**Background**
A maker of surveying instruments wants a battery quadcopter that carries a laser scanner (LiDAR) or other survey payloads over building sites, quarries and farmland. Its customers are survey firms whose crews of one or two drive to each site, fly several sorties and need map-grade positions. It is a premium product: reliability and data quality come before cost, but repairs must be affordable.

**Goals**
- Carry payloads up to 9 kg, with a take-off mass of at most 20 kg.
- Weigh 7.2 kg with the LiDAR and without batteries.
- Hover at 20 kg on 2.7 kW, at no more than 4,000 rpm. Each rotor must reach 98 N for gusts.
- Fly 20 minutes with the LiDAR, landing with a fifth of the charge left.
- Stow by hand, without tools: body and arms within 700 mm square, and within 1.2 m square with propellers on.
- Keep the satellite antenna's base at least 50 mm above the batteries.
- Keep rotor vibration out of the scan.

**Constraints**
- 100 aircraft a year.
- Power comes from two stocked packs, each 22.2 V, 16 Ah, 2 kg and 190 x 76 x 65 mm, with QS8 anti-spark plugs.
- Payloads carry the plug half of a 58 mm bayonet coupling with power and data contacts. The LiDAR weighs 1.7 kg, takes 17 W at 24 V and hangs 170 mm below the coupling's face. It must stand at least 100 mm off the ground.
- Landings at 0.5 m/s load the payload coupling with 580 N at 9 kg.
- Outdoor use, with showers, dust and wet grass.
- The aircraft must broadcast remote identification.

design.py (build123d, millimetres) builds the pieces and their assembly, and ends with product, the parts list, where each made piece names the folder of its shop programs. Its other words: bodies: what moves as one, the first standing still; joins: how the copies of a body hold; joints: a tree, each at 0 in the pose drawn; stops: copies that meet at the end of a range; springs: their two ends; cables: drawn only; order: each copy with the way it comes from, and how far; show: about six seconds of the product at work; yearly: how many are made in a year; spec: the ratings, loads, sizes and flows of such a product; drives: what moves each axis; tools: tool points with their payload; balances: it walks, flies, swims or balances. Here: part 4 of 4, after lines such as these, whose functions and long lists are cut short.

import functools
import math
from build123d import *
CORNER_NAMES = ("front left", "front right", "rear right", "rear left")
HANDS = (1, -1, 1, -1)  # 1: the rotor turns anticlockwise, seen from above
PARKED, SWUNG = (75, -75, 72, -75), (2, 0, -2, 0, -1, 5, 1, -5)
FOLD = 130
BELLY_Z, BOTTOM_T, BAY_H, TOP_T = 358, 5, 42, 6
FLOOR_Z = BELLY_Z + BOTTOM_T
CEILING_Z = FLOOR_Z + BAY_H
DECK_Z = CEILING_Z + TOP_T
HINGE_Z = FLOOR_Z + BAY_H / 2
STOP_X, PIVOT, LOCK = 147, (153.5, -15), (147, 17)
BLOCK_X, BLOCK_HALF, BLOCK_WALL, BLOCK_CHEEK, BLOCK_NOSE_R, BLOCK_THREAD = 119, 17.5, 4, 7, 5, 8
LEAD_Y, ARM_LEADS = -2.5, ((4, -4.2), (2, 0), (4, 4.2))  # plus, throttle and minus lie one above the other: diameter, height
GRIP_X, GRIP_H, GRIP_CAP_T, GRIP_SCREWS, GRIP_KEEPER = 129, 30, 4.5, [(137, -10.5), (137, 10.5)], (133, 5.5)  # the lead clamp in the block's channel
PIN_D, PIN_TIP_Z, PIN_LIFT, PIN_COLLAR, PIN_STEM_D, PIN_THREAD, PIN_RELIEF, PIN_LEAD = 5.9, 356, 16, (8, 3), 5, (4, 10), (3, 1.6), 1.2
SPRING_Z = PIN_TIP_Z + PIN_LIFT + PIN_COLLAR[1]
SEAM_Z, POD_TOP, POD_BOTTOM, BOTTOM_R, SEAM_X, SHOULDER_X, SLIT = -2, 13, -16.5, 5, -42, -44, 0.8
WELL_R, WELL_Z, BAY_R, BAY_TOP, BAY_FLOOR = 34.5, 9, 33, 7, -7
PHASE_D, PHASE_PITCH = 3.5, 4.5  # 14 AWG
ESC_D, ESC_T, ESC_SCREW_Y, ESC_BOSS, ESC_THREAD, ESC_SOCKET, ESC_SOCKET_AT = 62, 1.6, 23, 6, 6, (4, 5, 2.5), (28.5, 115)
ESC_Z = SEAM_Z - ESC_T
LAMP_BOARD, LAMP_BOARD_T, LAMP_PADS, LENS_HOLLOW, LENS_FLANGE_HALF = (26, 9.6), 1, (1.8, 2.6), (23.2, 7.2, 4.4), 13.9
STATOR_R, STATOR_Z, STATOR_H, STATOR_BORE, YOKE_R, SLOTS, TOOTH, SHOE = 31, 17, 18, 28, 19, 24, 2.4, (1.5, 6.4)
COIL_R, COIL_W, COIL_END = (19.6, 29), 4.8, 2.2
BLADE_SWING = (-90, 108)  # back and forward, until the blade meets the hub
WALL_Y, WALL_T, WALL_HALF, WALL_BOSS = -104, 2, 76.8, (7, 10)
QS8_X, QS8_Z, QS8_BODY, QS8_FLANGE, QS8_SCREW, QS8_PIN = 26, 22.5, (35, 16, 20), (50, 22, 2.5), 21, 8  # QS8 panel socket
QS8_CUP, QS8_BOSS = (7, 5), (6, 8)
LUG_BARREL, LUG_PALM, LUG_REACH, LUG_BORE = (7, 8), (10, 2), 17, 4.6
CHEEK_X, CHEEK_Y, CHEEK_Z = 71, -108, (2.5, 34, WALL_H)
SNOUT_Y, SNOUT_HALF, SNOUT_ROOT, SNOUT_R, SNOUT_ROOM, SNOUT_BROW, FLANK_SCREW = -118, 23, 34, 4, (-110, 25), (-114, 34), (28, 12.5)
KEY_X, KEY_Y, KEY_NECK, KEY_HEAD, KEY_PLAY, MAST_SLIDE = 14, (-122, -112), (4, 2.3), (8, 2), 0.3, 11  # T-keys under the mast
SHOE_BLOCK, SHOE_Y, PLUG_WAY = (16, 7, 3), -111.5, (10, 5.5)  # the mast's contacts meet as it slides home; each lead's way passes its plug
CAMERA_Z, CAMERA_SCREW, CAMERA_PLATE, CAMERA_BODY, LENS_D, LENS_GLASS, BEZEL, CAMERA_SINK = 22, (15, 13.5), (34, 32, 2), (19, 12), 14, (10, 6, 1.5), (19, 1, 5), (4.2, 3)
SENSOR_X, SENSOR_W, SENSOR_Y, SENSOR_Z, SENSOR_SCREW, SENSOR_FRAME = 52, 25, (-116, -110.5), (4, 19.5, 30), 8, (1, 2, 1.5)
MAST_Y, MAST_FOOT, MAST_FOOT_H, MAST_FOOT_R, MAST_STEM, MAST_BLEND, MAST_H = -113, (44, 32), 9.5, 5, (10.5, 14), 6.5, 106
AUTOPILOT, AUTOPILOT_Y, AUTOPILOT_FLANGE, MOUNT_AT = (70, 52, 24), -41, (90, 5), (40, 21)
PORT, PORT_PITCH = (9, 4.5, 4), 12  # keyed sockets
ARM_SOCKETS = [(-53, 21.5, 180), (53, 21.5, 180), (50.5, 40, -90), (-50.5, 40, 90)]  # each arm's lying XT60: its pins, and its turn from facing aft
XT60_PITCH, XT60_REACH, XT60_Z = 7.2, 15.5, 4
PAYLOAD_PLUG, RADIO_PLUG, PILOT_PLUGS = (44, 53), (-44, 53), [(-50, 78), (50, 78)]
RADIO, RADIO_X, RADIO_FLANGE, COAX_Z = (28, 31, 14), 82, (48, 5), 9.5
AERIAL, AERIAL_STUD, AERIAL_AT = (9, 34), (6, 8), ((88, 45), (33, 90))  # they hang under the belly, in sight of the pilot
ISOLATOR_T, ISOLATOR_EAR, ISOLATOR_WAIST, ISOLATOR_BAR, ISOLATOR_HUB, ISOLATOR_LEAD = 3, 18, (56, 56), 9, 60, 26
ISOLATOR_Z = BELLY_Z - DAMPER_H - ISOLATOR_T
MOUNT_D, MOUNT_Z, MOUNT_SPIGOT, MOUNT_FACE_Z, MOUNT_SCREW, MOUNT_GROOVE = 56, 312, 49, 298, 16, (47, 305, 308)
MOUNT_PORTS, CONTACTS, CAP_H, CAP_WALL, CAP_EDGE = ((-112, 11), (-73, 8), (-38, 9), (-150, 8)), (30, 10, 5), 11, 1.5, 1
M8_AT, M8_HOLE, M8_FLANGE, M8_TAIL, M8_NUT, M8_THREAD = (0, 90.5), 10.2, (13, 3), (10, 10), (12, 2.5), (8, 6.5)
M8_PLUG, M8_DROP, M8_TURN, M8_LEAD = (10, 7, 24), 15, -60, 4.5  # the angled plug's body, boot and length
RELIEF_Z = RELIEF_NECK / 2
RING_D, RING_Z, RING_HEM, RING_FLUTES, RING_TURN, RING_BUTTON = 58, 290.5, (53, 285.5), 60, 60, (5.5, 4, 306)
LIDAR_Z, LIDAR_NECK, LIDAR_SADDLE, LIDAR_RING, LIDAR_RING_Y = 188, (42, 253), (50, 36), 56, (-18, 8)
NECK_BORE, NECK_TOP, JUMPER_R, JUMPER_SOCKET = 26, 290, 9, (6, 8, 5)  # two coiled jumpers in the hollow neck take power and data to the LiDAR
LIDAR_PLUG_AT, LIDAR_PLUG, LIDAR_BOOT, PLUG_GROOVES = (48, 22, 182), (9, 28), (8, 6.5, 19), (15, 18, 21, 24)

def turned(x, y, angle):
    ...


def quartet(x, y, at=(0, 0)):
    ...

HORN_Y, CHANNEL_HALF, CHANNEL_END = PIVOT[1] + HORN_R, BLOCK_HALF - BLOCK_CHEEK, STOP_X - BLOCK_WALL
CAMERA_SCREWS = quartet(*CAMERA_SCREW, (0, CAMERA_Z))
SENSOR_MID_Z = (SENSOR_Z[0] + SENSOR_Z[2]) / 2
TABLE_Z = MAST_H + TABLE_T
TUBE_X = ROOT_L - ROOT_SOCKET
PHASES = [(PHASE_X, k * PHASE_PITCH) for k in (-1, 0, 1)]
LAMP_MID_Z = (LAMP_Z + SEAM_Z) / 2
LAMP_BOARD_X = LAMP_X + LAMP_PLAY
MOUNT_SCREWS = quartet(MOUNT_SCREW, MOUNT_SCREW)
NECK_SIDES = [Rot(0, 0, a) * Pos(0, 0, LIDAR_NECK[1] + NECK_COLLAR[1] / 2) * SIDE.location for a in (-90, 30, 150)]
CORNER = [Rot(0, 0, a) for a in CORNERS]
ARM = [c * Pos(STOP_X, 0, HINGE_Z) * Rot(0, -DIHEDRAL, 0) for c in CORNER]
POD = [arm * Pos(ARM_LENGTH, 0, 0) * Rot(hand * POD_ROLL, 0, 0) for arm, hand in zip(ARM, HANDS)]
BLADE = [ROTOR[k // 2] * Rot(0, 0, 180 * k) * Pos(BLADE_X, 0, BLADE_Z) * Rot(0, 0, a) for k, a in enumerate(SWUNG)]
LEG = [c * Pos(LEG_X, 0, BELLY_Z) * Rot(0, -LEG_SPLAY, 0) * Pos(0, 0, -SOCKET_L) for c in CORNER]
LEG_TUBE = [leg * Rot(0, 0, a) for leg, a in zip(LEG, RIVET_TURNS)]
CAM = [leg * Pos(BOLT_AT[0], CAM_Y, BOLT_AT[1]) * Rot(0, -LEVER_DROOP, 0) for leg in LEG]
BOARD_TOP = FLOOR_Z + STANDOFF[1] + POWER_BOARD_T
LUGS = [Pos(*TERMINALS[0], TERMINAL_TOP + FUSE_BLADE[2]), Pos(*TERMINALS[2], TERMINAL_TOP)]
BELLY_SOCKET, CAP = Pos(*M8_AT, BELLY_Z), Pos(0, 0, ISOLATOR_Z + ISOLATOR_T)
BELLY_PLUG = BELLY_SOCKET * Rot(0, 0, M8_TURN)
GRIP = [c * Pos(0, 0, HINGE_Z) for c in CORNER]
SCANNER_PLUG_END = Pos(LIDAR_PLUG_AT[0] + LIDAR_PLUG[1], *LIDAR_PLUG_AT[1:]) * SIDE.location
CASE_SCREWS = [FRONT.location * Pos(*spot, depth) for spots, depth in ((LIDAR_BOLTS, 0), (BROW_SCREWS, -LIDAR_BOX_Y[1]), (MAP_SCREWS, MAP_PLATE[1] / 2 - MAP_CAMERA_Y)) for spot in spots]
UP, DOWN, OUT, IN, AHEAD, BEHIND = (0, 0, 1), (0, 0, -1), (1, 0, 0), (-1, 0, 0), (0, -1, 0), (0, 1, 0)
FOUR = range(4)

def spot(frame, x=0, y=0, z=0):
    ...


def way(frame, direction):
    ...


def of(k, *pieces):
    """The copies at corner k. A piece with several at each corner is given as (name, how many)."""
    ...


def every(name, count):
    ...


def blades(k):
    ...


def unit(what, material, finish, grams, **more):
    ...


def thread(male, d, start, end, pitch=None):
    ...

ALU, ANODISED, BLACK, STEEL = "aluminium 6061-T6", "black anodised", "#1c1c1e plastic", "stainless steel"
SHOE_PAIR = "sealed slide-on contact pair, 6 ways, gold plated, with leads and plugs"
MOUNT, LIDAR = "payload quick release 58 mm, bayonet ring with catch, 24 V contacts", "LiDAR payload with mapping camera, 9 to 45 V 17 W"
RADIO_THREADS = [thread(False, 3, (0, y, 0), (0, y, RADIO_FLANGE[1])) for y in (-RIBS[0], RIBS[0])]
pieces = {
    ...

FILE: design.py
    "Flight controller": unit("autopilot and mission computer with redundant IMUs, 4G and Wi-Fi, two supply inputs 9 to 36 V, 10 W, with 5 V outputs for 5 W", "aluminium case", "dark grey paint", 150,
                              threads=[thread(False, 3, (x, y, 0), (x, y, AUTOPILOT_FLANGE[1])) for x, y in quartet(*MOUNT_AT)]),
    "Data radio": unit("2.4 GHz data and video radio, 12 V 6 W, with two aerial sockets, cooled through its base", "aluminium case", "dark grey paint", 35, threads=RADIO_THREADS),
    "Remote ID module": unit("remote identification beacon, 5 V 0.5 W, with an aerial socket", "plastic case", "dark grey plastic", 18, threads=RADIO_THREADS),
    "Aerial": unit("stub aerial for 2.4 GHz and 4G, M6 stud, with coaxial lead and plug", "plastic on brass", BLACK, 5, threads=[thread(True, AERIAL_STUD[0], (0, 0, 0), (0, 0, AERIAL_STUD[1]))]),
    "Seat contacts": unit(SHOE_PAIR + ": sprung pins", "nylon with gold-plated contacts", BLACK, 0.8),
    "Mast contacts": unit(SHOE_PAIR + ": pads", "nylon with gold-plated contacts", BLACK, 0.6),
    "GNSS receiver": unit("RTK GNSS receiver with compass and helical antenna, 5 V 1 W", "circuit board and plastic", BLACK, 42),
    "Pilot camera": unit("pilot camera 1080p, M12 lens, 5 V 1 W", "plastic case", "#101010 plastic", 14,
                         threads=[thread(False, 2, (x, SNOUT_ROOM[0], z), (x, SNOUT_ROOM[0] + CAMERA_PLATE[2], z)) for x, z in CAMERA_SCREWS]),
    "Range sensor": unit("radar range sensor module, 5 V 0.5 W", "plastic case", "#333438 plastic", 9,
                         threads=[thread(False, 2, (x, CHEEK_Y, SENSOR_MID_Z), (x, CHEEK_Y - 5, SENSOR_MID_Z)) for x in (-SENSOR_SCREW, SENSOR_SCREW)]),
    "Battery socket": unit("QS8 panel socket, 150 A, 300 A peak, for the anti-spark plug of a 6S 22.2 V 16 Ah pack", "nylon with gold-plated contacts", BLACK, 24),
    "Mount socket": unit(MOUNT, "aluminium", ANODISED, 65, threads=[thread(False, 3, (x, y, ISOLATOR_Z), (x, y, ISOLATOR_Z - 8)) for x, y in MOUNT_SCREWS]),
    "Mount jack": unit(MOUNT, "plated brass", "nickel", 0.3),
    "Mount ring": unit(MOUNT, "aluminium", "#2a2a2c paint", 40),
    "Payload plug": unit(MOUNT, "aluminium", ANODISED, 60, threads=[thread(False, 3, *[tuple((side * Pos(0, 0, LIDAR_NECK[0] / 2 - deep)).position) for deep in (0, 7)]) for side in NECK_SIDES]),
    "Payload latch": unit(MOUNT, STEEL, STEEL, 2.3),
    "LiDAR saddle": unit(LIDAR, "aluminium", ANODISED, 50),
    "LiDAR body": unit(LIDAR, "aluminium", "#141414 paint", 690),
    "LiDAR case screw": unit(LIDAR, STEEL, STEEL, 0.3),
    "Mapping lens": unit(LIDAR, "aluminium and glass", "aluminium", 70),
    "LiDAR drum base": unit(LIDAR, "aluminium", "aluminium", 380),
    "LiDAR drum window": unit(LIDAR, "coated polycarbonate", "#1c2740 plastic", 360),
    "LiDAR drum lid": unit(LIDAR, "aluminium", "aluminium", 60),
    "Payload aerial": unit(LIDAR, "plastic", BLACK, 9),
    "Payload drum plug": unit(LIDAR, "plated brass", "nickel", 12),
    "Payload plug boot": unit(LIDAR, "plastic", BLACK, 1),
    "Payload power socket": unit(LIDAR, "nylon", "#d9b310 plastic", 3),
    "Payload SMA socket": unit(LIDAR, "brass", "brass", 2),
}

PAYLOAD = [copy for name, piece in pieces.items() if piece.get("bought") == LIDAR for copy in every(name, len(CASE_SCREWS) if name == "LiDAR case screw" else 1)]
bodies, joints, joins, stops, springs, drives = {"frame": ["Bottom plate-1"]}, [], [], [], [], []
# With its hub square to the arm and both blades folded outward, a propeller clears the body and the other arms.
PACKED = {name: value for k, corner in enumerate(CORNER_NAMES)
          for name, value in ((f"{corner} rotor", 90 - PARKED[k]), (f"{corner} blade 1", -90 - SWUNG[2 * k]), (f"{corner} blade 2", 90 - SWUNG[2 * k + 1]))}
LIFTED = {f"{corner} lock": PIN_LIFT for corner in CORNER_NAMES}

for k, corner in enumerate(CORNER_NAMES):
    arm, rotor, lock, lever = (f"{corner} {part}" for part in ("arm", "rotor", "lock", "leg lever"))
    bodies[arm] = of(k, "Arm root", ("Pivot bush", 2), "Arm tube", "Root keeper screw, thread lock", "Stow collar", "Collar cap", ("Collar screw", 2), "Pod housing", "Pod cover", ("Clamp screw, thread lock", 4),
                     ("Cover screw, thread lock", 4), "Tube keeper screw, thread lock", "Pod gasket", "Speed controller", ("Controller screw, thread lock", 2), "Lamp lens", "Lamp board",
                     "Stator carrier", ("Carrier screw, thread lock", 4), "Motor stator", "Motor winding", ("Bearing outer ring", 2), "Bearing wave washer",
                     "Phase lead sealant", "Arm lead sealant", "Lamp lead sealant", "Heat pad", "Vent membrane")
    bodies[rotor] = of(k, "Motor rotor", "Bell cap", "Motor shaft", ("Bearing inner ring", 2), "Bearing spacer", "Shaft washer", "Shaft screw, thread lock", "Propeller hub", "Hub plate",
                       ("Hub screw, thread lock", 4), ("Blade bolt, thread lock", 2), ("Blade washer", 2), ("Blade shim", 2), ("Wave washer", 2))
    bodies[lock], bodies[lever] = of(k, "Lock pin", "Lock knob, thread lock"), of(k, "Cam lever")
    joints += [
        {"name": lock, "type": "slide", "on": "frame", "moves": lock, "at": spot(CORNER[k], *LOCK, DECK_Z), "axis": UP, "range": [0, PIN_LIFT]},
        # The arms fold together, each behind the next. Open, an arm is held by its own lock pin; folded, by the next corner's pin in its collar's eye.
        {"name": f"{corner} fold", "type": "hinge", "on": "frame", "moves": arm, "at": spot(CORNER[k], *PIVOT, HINGE_Z), "axis": DOWN, "range": [0, FOLD],
         "after": {**LIFTED, **PACKED, f"{CORNER_NAMES[k - 1]} fold": 70}, "holds_by": of(k, "Lock pin", "Arm root")},
        {"name": rotor, "type": "hinge", "on": arm, "moves": rotor, "at": spot(POD[k], z=STATOR_Z), "axis": way(POD[k], UP)},
        {"name": lever, "type": "hinge", "on": "frame", "moves": lever, "at": spot(CAM[k]), "axis": way(CAM[k], UP), "range": [0, 90], "holds_by": of(k, "Cam lever", "Cam bolt")},
    ]
    for i, blade in enumerate(blades(k)):
        name = f"{corner} blade {i + 1}"
        bodies[name] = [blade, f"Blade bush-{2 * k + i + 1}"]
        joins.append([*bodies[name], "overmould"])
        joints.append({"name": name, "type": "hinge", "on": rotor, "moves": name, "at": spot(BLADE[2 * k + i]), "axis": way(POD[k], UP), "range": sorted(HANDS[k] * end - SWUNG[2 * k + i] for end in BLADE_SWING),
                       "holds_by": [f"Blade shim-{2 * k + i + 1}", blade]})
    stops += [{"joint": lock, "at": 0, "between": [*of(k, "Lock knob, thread lock"), "Top plate-1"]}, {"joint": lock, "at": PIN_LIFT, "between": [*of(k, "Lock pin"), "Top plate-1"]},
              {"joint": f"{corner} fold", "at": 0, "between": of(k, "Arm root", "Corner block")},
              {"joint": f"{corner} fold", "at": FOLD, "between": [*of(k, "Stow collar"), *of((k - 1) % 4, "Corner block")]}]
    springs.append({"copy": of(k, "Lock spring")[0], "from": [lock, spot(CORNER[k], *LOCK, SPRING_Z)], "to": ["frame", spot(CORNER[k], *LOCK, CEILING_Z)]})
    drives.append({"joint": rotor, "by": of(k, "Motor stator", "Motor rotor"), "rated": 1.6, "peak": 3, "speed": 36000})
    joins += [[*of(k, a, b), how] for a, b, how in (
        ("Arm tube", "Arm root", "glue"), ("Motor stator", "Stator carrier", "glue"), *[(half, "Arm tube", "clamp") for half in ("Pod housing", "Pod cover", "Stow collar", "Collar cap")],
        ("Motor rotor", "Bell cap", "press"), ("Motor shaft", "Bell cap", "press"), ("Lamp board", "Lamp lens", "glue"), ("Leg tube", "Leg socket", "clamp"), ("Foot", "Leg tube", "press"),
        ("Leg rivet", "Leg tube", "stake"), ("Phase lead sealant", "Pod housing", "glue"), ("Arm lead sealant", "Pod housing", "glue"), ("Lamp lead sealant", "Pod cover", "glue"),
        ("Heat pad", "Pod cover", "glue"), ("Vent membrane", "Pod cover", "glue"))]
    joins += [[copy, *of(k, "Arm root"), "press"] for copy in of(k, ("Pivot bush", 2))]
    joins += [[copy, "Bottom plate-1", "press"] for copy in of(k, ("Block dowel", 2))]
    # Retaining compound sets round the lower outer ring. The upper one floats on the wave washer.
    joins.append([of(k, ("Bearing outer ring", 2))[0], *of(k, "Stator carrier"), "glue"])
    joins.append([*of(k, "Lock seat"), "Bottom plate-1", "press"])
joins.append(["Mast insert-1", "Mast-1", "press"])  # a knurled insert, melted in
joins += [[copy, "Power board-1", "solder"] for copy in every("Power terminal", 3)]
joins += [[*pair, "glue"] for pair in (("Rain sheet-1", "Top plate-1"), ("Radio heat pad-1", "Bottom plate-1"), ("Seat contacts-1", "Nose-1"), ("Mast contacts-1", "Mast-1"), *zip(every("Wall seal", 4), ("Nose-1", "Side wall-2", "Rear wall-1", "Side wall-1")))]
bodies["mount ring"], bodies["payload"] = ["Mount ring-1"], ["Payload plug-1", "Payload latch-1", *every("Payload screw, thread lock", 3), *PAYLOAD]
joints += [
    {"name": "mount ring", "type": "hinge", "on": "frame", "moves": "mount ring", "at": [0, 0, MOUNT_FACE_Z], "axis": UP, "range": [0, RING_TURN], "holds_by": ["Mount ring-1", "Mount socket-1"]},
    {"name": "payload", "type": "slide", "on": "frame", "moves": "payload", "at": [0, 0, MOUNT_FACE_Z], "axis": DOWN, "range": [0, 20], "comes_out": True,
     "after": {"mount ring": RING_TURN}, "holds_by": ["Mount ring-1", "Payload plug-1"]},  # the ring's lugs hold it only at 0; with the ring open the crew's hands carry it
]


# Supply rails:
#   pack      two 6S 16 Ah packs in series, 44.4 V (50.4 V full), 60 A in laden hover, 172 A for seconds. QS8 sockets of 150 A (300 A peak), linked by a loop of 8 AWG;
#             8 AWG leads with crimped lugs to terminals J1 and J3 of the power board; the 125 A fuse is bolted from J1 to J2
#   24 V 1 A  step-down U2, behind a 2 A fuse: payload only (J8), 0.7 A. It goes with the payload's data through the belly socket, the moulded lead, the quick release's contacts,
#             and two jumpers in the plug's neck to the LiDAR's inlets
#   12 V 1 A  step-down U3, behind a 2 A fuse: data radio only (J9), 0.5 A
#   24 V 1 A  step-downs U4 and U5, each behind a 2 A fuse, to the flight controller's two inputs (J10, J11). Either one carries the 0.63 A of the controller and of
#             its 5 V outputs to GNSS receiver, camera, range sensors and remote ID. All four step-downs bear 100 V, and the surge diode clamps at 82 V
# Each motor: three phase leads from the speed controller in its pod, which takes 44.4 V, 43 A peak, by a 12 AWG pair from J4 to J7,
# and its throttle by a signal lead from the flight controller. The three run in a braided sleeve. Each lamp: 5 V from a socket on its speed controller.
# The flight controller reads the packs' voltage and current at J10 and lands before they are flat. The battery plugs are the disconnect; the motor stop is on the remote.
# Aerials: two for the data radio, one for the remote ID, and one for the flight controller's 4G and Wi-Fi.
def cable(d, finish, *points):
    return {"d": d, "finish": finish, "through": [[body, list(at), list(heading)] for body, at, heading in points]}


def routed(d, finish, *points, body="frame"):
    """A lead on one body, through (place, heading)."""
    return cable(d, finish, *[(body, *point) for point in points])


def lead(d, finish, *points, body="frame", frame=Location()):
    """A lead on one body. It heads from each point's forerunner to its follower."""
    steps = [Vector(points[min(i + 1, len(points) - 1)]) - Vector(points[max(i - 1, 0)]) for i in range(len(points))]
    return cable(d, finish, *[(body, spot(frame, *p), way(frame, tuple(step.normalized()))) for p, step in zip(points, steps)])


RED, DARK, WHITE = "#b01818 rubber", "black rubber", "#d8d8d8 rubber"
LOOM_Z, PLUG_TOP, PORT_X = FLOOR_Z + 32, BOARD_TOP + 7, AUTOPILOT[0] / 2
PORT_Z, PORT_Y, RADIO_TOP = FLOOR_Z + AUTOPILOT[2] / 2, (AUTOPILOT_Y - AUTOPILOT[1] / 2, AUTOPILOT_Y + AUTOPILOT[1] / 2), FLOOR_Z + RADIO[2]
# The leads are clamped in the corner block and potted in the pod. The fold draws 28 mm round the knuckle, at a radius of 12.5.
# Their polyurethane is heat-set to a spiral in the tube, which has 87 mm to give, and draws them back as the arm opens.
SLACK_X, SLACK_R, SLACK_PITCH, SLACK_TURNS = 60, 10.5, 60, 3
cables = []
for k, corner in enumerate(CORNER_NAMES):
    arm, (px, py, facing), side, front = f"{corner} arm", ARM_SOCKETS[k], math.copysign(1, ARM_SOCKETS[k][0]), k < 2
    for (d, z), clock, pole in zip(ARM_LEADS, (300, 60, 180), (-1, 0, 1)):  # sleeved black
        if pole:
            dx, dy = turned(pole * XT60_PITCH / 2, XT60_REACH, facing)
            past_pillar = [((px + dx + 3 * side, -42, HINGE_Z - 2 + z / 2), AHEAD), (spot(GRIP[k], 94, 0, z), way(GRIP[k], OUT))] if front else [((side * 83, 61, HINGE_Z + z), BEHIND)]
            first = [((px + dx, py + dy, BOARD_TOP + XT60_Z), (*turned(0, 1, facing), 0)), *past_pillar]
        elif front:
            first = [((side * PORT_X, AUTOPILOT_Y - PORT_PITCH, PORT_Z), (side, 0, 0)), ((side * 58, -67, HINGE_Z), (side, -0.9, 0))]
        else:
            first = [((side * PORT_X, AUTOPILOT_Y + PORT_PITCH, PORT_Z), (side, 0, 0)), ((side * 50, -14, LOOM_Z - 6), (0.3 * side, 1, 0.7)), ((side * 86, 56, HINGE_Z + 2), (0, 1, -0.2))]
        block = [(spot(GRIP[k], x, LEAD_Y, z), way(GRIP[k], OUT)) for x in (GRIP_X - 4, CHANNEL_END, PIVOT[0])]
        slack = [(ARM[k] * Pos(SLACK_X + SLACK_PITCH * i / 4, 0, 0) * Rot(clock + 90 * i, 0, 0)) for i in range(4 * SLACK_TURNS + 1)]
        tube = [(spot(ARM[k], TUBE_X, LEAD_Y, z), way(ARM[k], OUT)), *[(spot(turn, y=SLACK_R), way(turn, (SLACK_PITCH, 0, 2 * math.pi * SLACK_R))) for turn in slack],
                (spot(slack[-1], SLACK_PITCH / 2, SLACK_R / 3, SLACK_R / 2), way(slack[-1], (1, -0.2, -0.1)))]
        end = [(spot(POD[k], SEAM_X - 2, -z, 2.5), way(POD[k], OUT)), (spot(POD[k], 3 - ESC_D / 2, -z, ESC_Z + ESC_T + d / 2), way(POD[k], (1, 0, -0.3)))]
        cables.append(cable(d, DARK, *[("frame", *point) for point in first + block], *[(arm, *point) for point in tube + end]))
    for at in PHASES:
        cables.append(lead(PHASE_D, DARK, (*at, ESC_Z), (*at, BAY_TOP - 1), (*at, STATOR_Z - COIL_END - 0.5), body=arm, frame=POD[k]))
    for pole, finish in ((-1, RED), (1, DARK)):  # the lamp's leads go round under the controller, and let the cover be laid aside
        r, low = ESC_SOCKET_AT[0] + 0.6 * pole, (ESC_Z + BAY_FLOOR) / 2
        cables.append(lead(1, finish, (LAMP_BOARD_X, pole * LAMP_PADS[0], LAMP_MID_Z + LAMP_PADS[1]), (BAY_R + 1, pole * LAMP_PADS[0], ESC_Z - 1),
                           *[(*turned(r, 0, a), low) for a in range(ESC_SOCKET_AT[1] - 95, ESC_SOCKET_AT[1], 18)], body=arm, frame=POD[k]))
CUP_Y, CUP_Z, SENSOR_LEAD_Z, LINK_R = -WALL_Y - QS8_BODY[2] - QS8_CUP[1], FLOOR_Z + QS8_Z, FLOOR_Z + SENSOR_MID_Z, QS8_X - QS8_PIN
STUD_Z, COAX_END = BELLY_Z + AERIAL_STUD[1] - 1, (RADIO[1] / 2, FLOOR_Z + COAX_Z)
(SIDE_AERIAL_X, SIDE_AERIAL_Y), (REAR_AERIAL_X, REAR_AERIAL_Y) = [(x, y - AERIAL_STUD[0] / 2) for x, y in AERIAL_AT]
# A jumper makes nearly two turns from outlet to inlet, so that it can be plugged with the LiDAR held 70 lower.
JUMPER_FROM, JUMPER_TURN, JUMPER_DROP = 26, 668, NECK_TOP - LIDAR_NECK[1] - JUMPER_SOCKET[2]
JUMPER = [Rot(0, 0, JUMPER_FROM + JUMPER_TURN * i / 8) * Pos(JUMPER_R, 0, NECK_TOP - JUMPER_SOCKET[2] / 2 - JUMPER_DROP * i / 8) for i in range(9)]
JUMPER_WAY = (0, math.radians(JUMPER_TURN) * JUMPER_R, -JUMPER_DROP)
cables += [
    *[routed(6, finish, ((side * (QS8_X + QS8_PIN), CUP_Y, CUP_Z), AHEAD), (spot(lug, 0, LUG_REACH, LUG_BARREL[0] / 2), AHEAD)) for side, lug, finish in zip((-1, 1), LUGS, (RED, DARK))],  # pack leads
    routed(6, DARK, ((-LINK_R, CUP_Y, CUP_Z), AHEAD), ((0, CUP_Y - LINK_R, CUP_Z), OUT), ((LINK_R, CUP_Y, CUP_Z), BEHIND)),  # the packs' series link
    *[routed(3, DARK, ((x, y, PLUG_TOP), UP), ((side * 42, 66, LOOM_Z), (-0.2 * side, -1, 0)), ((side * 22, 12, LOOM_Z), (-0.4 * side, -1, 0)), ((side * PORT_PITCH, PORT_Y[1], PORT_Z), AHEAD))
      for side, (x, y) in zip((-1, 1), PILOT_PLUGS)],  # two feeds to the flight controller, the first with the packs' voltage and current
    routed(2.5, DARK, ((*RADIO_PLUG, PLUG_TOP), UP), ((-52, 43, LOOM_Z - 3), (-0.8, -1, 0)), ((-75, 15, LOOM_Z - 5), (-0.8, -1, 0)), ((-RADIO_X, PORT_PITCH / 2, RADIO_TOP), DOWN)),  # 12 V to the radio
    *[routed(2.5, WHITE, ((side * PORT_X, AUTOPILOT_Y, PORT_Z), (side, 0, 0)), ((side * 56, -33, LOOM_Z - 3), (side, 0.9, 0.2)), ((side * 74, -14, LOOM_Z - 4), (side, 1, 0)),
             ((side * RADIO_X, -PORT_PITCH / 2, RADIO_TOP), DOWN)) for side in (-1, 1)],  # radio data, remote ID
    routed(2.2, DARK, ((*PAYLOAD_PLUG, PLUG_TOP), UP), ((*PAYLOAD_PLUG, LOOM_Z - 2), UP), ((38, 58.5, LOOM_Z + 6), (-1, 0.9, 0)), ((11, 82, LOOM_Z + 6), (-1, 0.9, 0)),
           (spot(BELLY_SOCKET, 2, 0, 30), DOWN), (spot(BELLY_SOCKET, 2, 0, M8_TAIL[1]), DOWN)),  # payload power, to the belly socket
    routed(3, WHITE, ((0, PORT_Y[1], PORT_Z), BEHIND), ((-2, 14, LOOM_Z + 1), BEHIND), ((-2, 78, LOOM_Z + 1), BEHIND), (spot(BELLY_SOCKET, -2, 0, 26), DOWN),
           (spot(BELLY_SOCKET, -2, 0, M8_TAIL[1]), DOWN)),  # payload data, to the belly socket
    routed(M8_LEAD, DARK, (spot(BELLY_PLUG, M8_PLUG[2], 0, -M8_DROP), way(BELLY_PLUG, OUT)), (spot(CAP, 9.5, 51.5, 6), (-1, -1, -0.2)), (spot(CAP, 0, MOUNT_D / 2 + 3, RELIEF_Z), AHEAD),
           (spot(CAP, 0, 14, RELIEF_Z), AHEAD), (spot(CAP, 0, 0, RELIEF_Z - 14), DOWN), ((0, 0, MOUNT_Z - PORT[2]), DOWN)),  # the moulded payload lead; its bow leaves the dampers free
    *[routed(d, finish, *[(spot(half * turn), way(half * turn, JUMPER_WAY)) for turn in JUMPER], body="payload")
      for d, finish, half in ((2.2, DARK, Location()), (3, WHITE, Rot(0, 0, 180)))],  # power and data from the quick release to the LiDAR
    routed(3, DARK, ((0, PORT_Y[0], PORT_Z), AHEAD), ((0, SNOUT_ROOM[0] + CAMERA_BODY[1], FLOOR_Z + CAMERA_Z), AHEAD)),  # pilot camera
    *[routed(2.5, DARK, ((side * 2 * PORT_PITCH, PORT_Y[0], PORT_Z), AHEAD), ((side * SENSOR_X, WALL_Y + WALL_T, SENSOR_LEAD_Z), AHEAD),
             ((side * SENSOR_X, CHEEK_Y, SENSOR_LEAD_Z), AHEAD)) for side in (-1, 1)],  # range sensors
    routed(2.2, DARK, ((PORT_PITCH, PORT_Y[0], PORT_Z), AHEAD), ((0, -103, FLOOR_Z + 35), AHEAD), ((0, SHOE_Y + 0.5, CEILING_Z + 1), UP), ((0, SHOE_Y + 0.5, DECK_Z - SHOE_BLOCK[2]), UP)),  # to the mast's seat
    routed(2.2, DARK, ((0, SHOE_Y, DECK_Z + SHOE_BLOCK[2]), UP), ((0, MAST_Y, DECK_Z + TABLE_Z), UP)),  # up the mast to the GNSS receiver
    *[routed(1.4, DARK, ((side * SIDE_AERIAL_X, SIDE_AERIAL_Y, STUD_Z), AHEAD), ((side * SIDE_AERIAL_X, 28, COAX_END[1] - 1), (0, -1, 0.2)), ((side * SIDE_AERIAL_X, *COAX_END), AHEAD))
      for side in (-1, 1)],  # aerials of the radio and the remote ID
    routed(1.4, DARK, ((-REAR_AERIAL_X, REAR_AERIAL_Y, STUD_Z), AHEAD), ((-52, 66, STUD_Z), (-0.8, -1, 0)), ((-74, 29, COAX_END[1] - 2), (-0.3, -1, 0.3)), ((-76, *COAX_END), AHEAD)),  # the radio's second aerial
    routed(1.4, DARK, ((REAR_AERIAL_X, REAR_AERIAL_Y, STUD_Z), AHEAD), ((30, 10, STUD_Z), AHEAD), ((30, PORT_Y[1], FLOOR_Z + 7), AHEAD)),  # 4G and Wi-Fi aerial
    routed(1.5, "steel", ((MOUNT_SCREW + 3, -MOUNT_SCREW, ISOLATOR_Z + ISOLATOR_T + CAP_H + 1), OUT), ((29, -26, BELLY_Z - 6), (0.6, -0.3, 0.7)),
           ((MOUNT_AT[0] - 2, AUTOPILOT_Y + MOUNT_AT[1] - 2, BELLY_Z - 1), (1, 1, 0))),  # safety tether, from a mount screw to a screw in the belly
    routed(6, DARK, (spot(SCANNER_PLUG_END, z=LIDAR_BOOT[2]), OUT), ((110, 23, 184), OUT), ((128, 5, 186), AHEAD), ((110, -13, 189), IN), ((LIDAR_RING - 1, -8, 181), IN),
           body="payload"),  # the scanner's own lead
]


def put(copies, direction=UP, travel=40, frame=Location()):
    return {"put": copies, "from": way(frame, direction), "travel": travel}


def poured(copies):
    return {"put": copies, "in_place": "poured"}


def group(name, *steps):
    return {"group": name, "steps": [{"put": steps[0]}, *steps[1:]]}


def arm_steps(k):
    pod, arm, bearings = POD[k], ARM[k], list(zip(of(k, ("Bearing outer ring", 2)), of(k, ("Bearing inner ring", 2))))
    return [
        # Each bell is balanced by drilling its roof, and a rotor's two blades are paired to 0.05 g
        group(f"bell {k + 1}", of(k, "Bell cap"), put(of(k, "Motor shaft"), UP, 45, pod), put(of(k, "Motor rotor"), DOWN, 35, pod)),
        group(f"motor {k + 1}", of(k, "Stator carrier"), put(of(k, "Bearing wave washer"), UP, 12, pod), put(list(bearings[1]), UP, 12, pod), put(of(k, "Motor stator", "Motor winding"), UP, 25, pod),
              put([f"@bell {k + 1}"], UP, 35, pod), put(of(k, "Bearing spacer"), DOWN, 25, pod), put(list(bearings[0]), DOWN, 12, pod),
              put(of(k, "Shaft washer"), DOWN, 10, pod), put(of(k, "Shaft screw, thread lock"), DOWN, 12, pod)),
        group(f"pod top {k + 1}", of(k, "Pod housing"), put([f"@motor {k + 1}"], UP, 20, pod), put(of(k, ("Carrier screw, thread lock", 4)), DOWN, 20, pod), poured(of(k, "Phase lead sealant")),
              put(of(k, "Speed controller"), DOWN, 15, pod), put(of(k, ("Controller screw, thread lock", 2)), DOWN, 15, pod)),
        group(f"lamp {k + 1}", of(k, "Lamp lens"), put(of(k, "Lamp board"), IN, 10, pod)),
        group(f"pod bottom {k + 1}", of(k, "Pod cover"), put(of(k, "Heat pad", "Vent membrane"), UP, 15, pod), put([f"@lamp {k + 1}"], UP, 15, pod), poured(of(k, "Lamp lead sealant")), put(of(k, "Pod gasket"), UP, 15, pod)),
        group(f"arm {k + 1}", of(k, "Arm root"), put(of(k, ("Pivot bush", 2))[:1], UP, 12), put(of(k, ("Pivot bush", 2))[1:], DOWN, 12), put(of(k, "Arm tube"), OUT, 50, arm),
              put(of(k, "Root keeper screw, thread lock"), DOWN, 12), put(of(k, "Stow collar"), DOWN, 30, arm), put(of(k, "Collar cap"), UP, 20, arm), put(of(k, ("Collar screw", 2)), UP, 25, arm),
              put([f"@pod top {k + 1}"], UP, 25, pod), put(of(k, "Tube keeper screw, thread lock"), UP, 10, pod), poured(of(k, "Arm lead sealant")), put([f"@pod bottom {k + 1}"], DOWN, 25, pod),
              put(of(k, ("Cover screw, thread lock", 4)), DOWN, 25, pod), put(of(k, ("Clamp screw, thread lock", 4)), UP, 30, pod)),
        # Each arm is pinned and locked as it is set in, and stays so whenever the deck is off.
        put([f"@arm {k + 1}"], OUT, 30, CORNER[k]), put(of(k, "Pivot pin"), UP, 55), put(of(k, "Lock pin"), UP, 55), put(of(k, "Lock spring"), UP, 55),
        put(of(k, "Pivot washer"), DOWN, 10), put(of(k, "Pivot screw, thread lock"), DOWN, 12),
        # The clamp is shut on the leads in the open bay, and slid into the block.
        group(f"lead clamp {k + 1}", of(k, "Lead clamp"), put(of(k, "Lead clamp cap"), AHEAD, 10, GRIP[k]), put(of(k, ("Lead clamp screw", 2)), AHEAD, 15, GRIP[k])),
        {"put": [f"@lead clamp {k + 1}"], "path": [way(GRIP[k], (BLOCK_X - CHANNEL_END - 1, 0, 0)), [0, 0, BAY_H]]}, put(of(k, "Flank screw"), BEHIND, 15, GRIP[k]),
    ]


def leg_steps(k):
    return [put(of(k, "Cam bolt", "Cam lever"), AHEAD, 30, LEG[k]), put(of(k, "Cam nut"), BEHIND, 12, LEG[k]),
            group(f"leg {k + 1}", of(k, "Leg tube"), put(of(k, "Foot"), DOWN, 40, LEG[k]), put(of(k, "Leg rivet"), OUT, 12, LEG_TUBE[k])), put([f"@leg {k + 1}"], DOWN, 30, LEG[k])]


def propeller_steps(k):
    names = [f"{CORNER_NAMES[k]} blade {i}" for i in (1, 2)]
    moulded = [group(name, bodies[name][1:], put(bodies[name][:1], UP, 12, POD[k])) for name in names]  # each blade comes moulded round its bush
    return moulded + [put(copies, UP, 35, POD[k]) for copies in (of(k, "Propeller hub"), of(k, ("Wave washer", 2)), of(k, ("Blade shim", 2)), *[[f"@{name}"] for name in names],
                                                                  of(k, ("Blade washer", 2)), of(k, "Hub plate"), of(k, ("Blade bolt, thread lock", 2)), of(k, ("Hub screw, thread lock", 4)))]


order = [
    {"put": ["Bottom plate-1"]}, put(every("Lock seat", 4), UP, 12), put(every("Block dowel", 8), UP, 12),
    put(["Belly socket-1"], DOWN, 15), put(["Belly socket nut, thread lock-1"], UP, 15), put(["Radio heat pad-1"], UP, 10),
    put(every("Leg socket", 4), DOWN, 12), put(every("Socket screw, thread lock", 16), UP, 20),
    put(every("Corner block", 4), UP, 15), put(every("Lower corner screw, thread lock", 16), DOWN, 20),
    put(every("Pillar", 4), UP, 45), put(every("Lower pillar screw, thread lock", 4), DOWN, 20),
    put(every("Aerial", 4), DOWN, 12), put(every("Aerial nut, thread lock", 4), UP, 12),
    # The bay is fitted out, bolted and plugged from above, and the deck closes it last.
    group("power", ["Power board-1"], put(every("Power terminal", 3), UP, 10), put(every("Board standoff", 4), DOWN, 10), put(every("Board screw, thread lock", 4), UP, 10)),
    put(["@power"], UP, 45), put(every("Standoff screw, thread lock", 4), DOWN, 15),
    put(["Flight controller-1", "Data radio-1", "Remote ID module-1"], UP, 45), put(every("Avionics screw, thread lock", 8), DOWN, 15),
    group("nose", ["Nose-1"], put(["Seat contacts-1"], UP, 10), put(["Pilot camera-1"], BEHIND, 30), put(every("Camera screw, thread lock", 4), AHEAD, 15), put(every("Range sensor", 2), AHEAD, 15),
          put(every("Sensor screw, thread lock", 4), BEHIND, 15)),
    group("rear", ["Rear wall-1"], put(every("Battery socket", 2), BEHIND, 30), put(every("Battery socket screw", 4), BEHIND, 15)),
    put(["@nose"], UP, 45), put(["@rear"], UP, 45), put(every("Side wall", 2), UP, 45), put(every("Wall screw", 10), DOWN, 20), put(every("Wall seal", 4), UP, 10),
    put(["Pack fuse-1"], UP, 15), put(every("Pack lug", 2), UP, 15), put(every("Terminal washer", 3), UP, 15), put(every("Terminal screw", 3), UP, 15),
    *[step for k in FOUR for step in arm_steps(k)],
    group("deck", ["Top plate-1"], put(every("Battery tab", 8), UP, 10), put(every("Tab screw, thread lock", 8), DOWN, 15), put(["Rain sheet-1"], DOWN, 10)),
    # The pivot pins' heads line the deck up before its screws go in.
    put(["@deck"], UP, 25), put(every("Upper corner screw, thread lock", 16), UP, 25), put(every("Upper pillar screw, thread lock", 4), UP, 25), put(every("Lock knob, thread lock", 4), UP, 15),
    group("mast", ["Mast-1"], put(["Mast insert-1"], DOWN, 10), put(["Mast thumb screw-1"], DOWN, 15), put(["Mast contacts-1"], DOWN, 10), put(["GNSS receiver-1"], UP, 10), put(["Antenna cover-1"], UP, 80),
          put(every("Antenna screw", 4), DOWN, 15)),
    {"put": ["@mast"], "path": [[0, -MAST_SLIDE, 0], [0, 0, 20]]},
    put(every("Damper, thread lock", 8), DOWN, 12),
    # The payload lead is plugged into the open quick release, and the cap comes down over its strain relief. Its other end is plugged into the belly from outside.
    group("cap", ["Mount cap-1"], put(["Strain relief-1"], DOWN, 12)),
    group("isolator", ["Isolator plate-1"], put(["Mount socket-1", *every("Mount jack", 4), "Mount ring-1", "Payload plug-1", "Payload latch-1"], DOWN, 12), put(["@cap"], UP, 12),
          put(every("Mount screw, thread lock", 4), UP, 25)),
    put(["@isolator"], DOWN, 25), put(every("Damper screw, thread lock", 8), DOWN, 15), put(["Belly plug-1"], DOWN, 10),
    *[step for k in FOUR for step in leg_steps(k)],
    *[step for k in FOUR for step in propeller_steps(k)],
    put(PAYLOAD, DOWN, 25), *[put(of(k, "Payload screw, thread lock"), UP, 15, side) for k, side in enumerate(NECK_SIDES)],
]

FOLDED = {f"{corner} fold": FOLD for corner in CORNER_NAMES}
product = {
    "name": "Survey mapping quadcopter drone with folding arms and LiDAR payload",
    "yearly": 100,
    "pieces": pieces, "bodies": bodies, "joins": joins, "joints": joints, "stops": stops, "springs": springs, "drives": drives, "cables": cables, "order": order,
    "balances": True,
    "tools": [{"on": "Mount socket-1", "at": [0, 0, MOUNT_FACE_Z], "payload_kg": 9}],
    "show": [
        {"move": {f"{corner} rotor": 1440 * hand for corner, hand in zip(CORNER_NAMES, HANDS)}, "seconds": 3, "steady": True},
        {"move": {**LIFTED, **{name: value + (1440 * HANDS[k // 3] if name.endswith("rotor") else 0) for k, (name, value) in enumerate(PACKED.items())}}, "seconds": 1},
        {"move": FOLDED, "seconds": 1.6},
        {"move": dict.fromkeys(LIFTED, 0), "seconds": 0.5},
    ],
    "spec": {"grams": 7200, "volts": 44.4, "watts": 2700, "use": "outdoor", "rpm": 4000,
             "loads": [{"on": f"Pod housing-{k + 1}", "newtons": 98, "way": way(POD[k], UP), "at": spot(POD[k], z=WELL_Z)} for k in FOUR]
             + [{"on": "Mount socket-1", "newtons": 580, "way": DOWN, "at": [0, 0, MOUNT_FACE_Z]}]},  # 9 kg of payload in a landing at 0.5 m/s
}
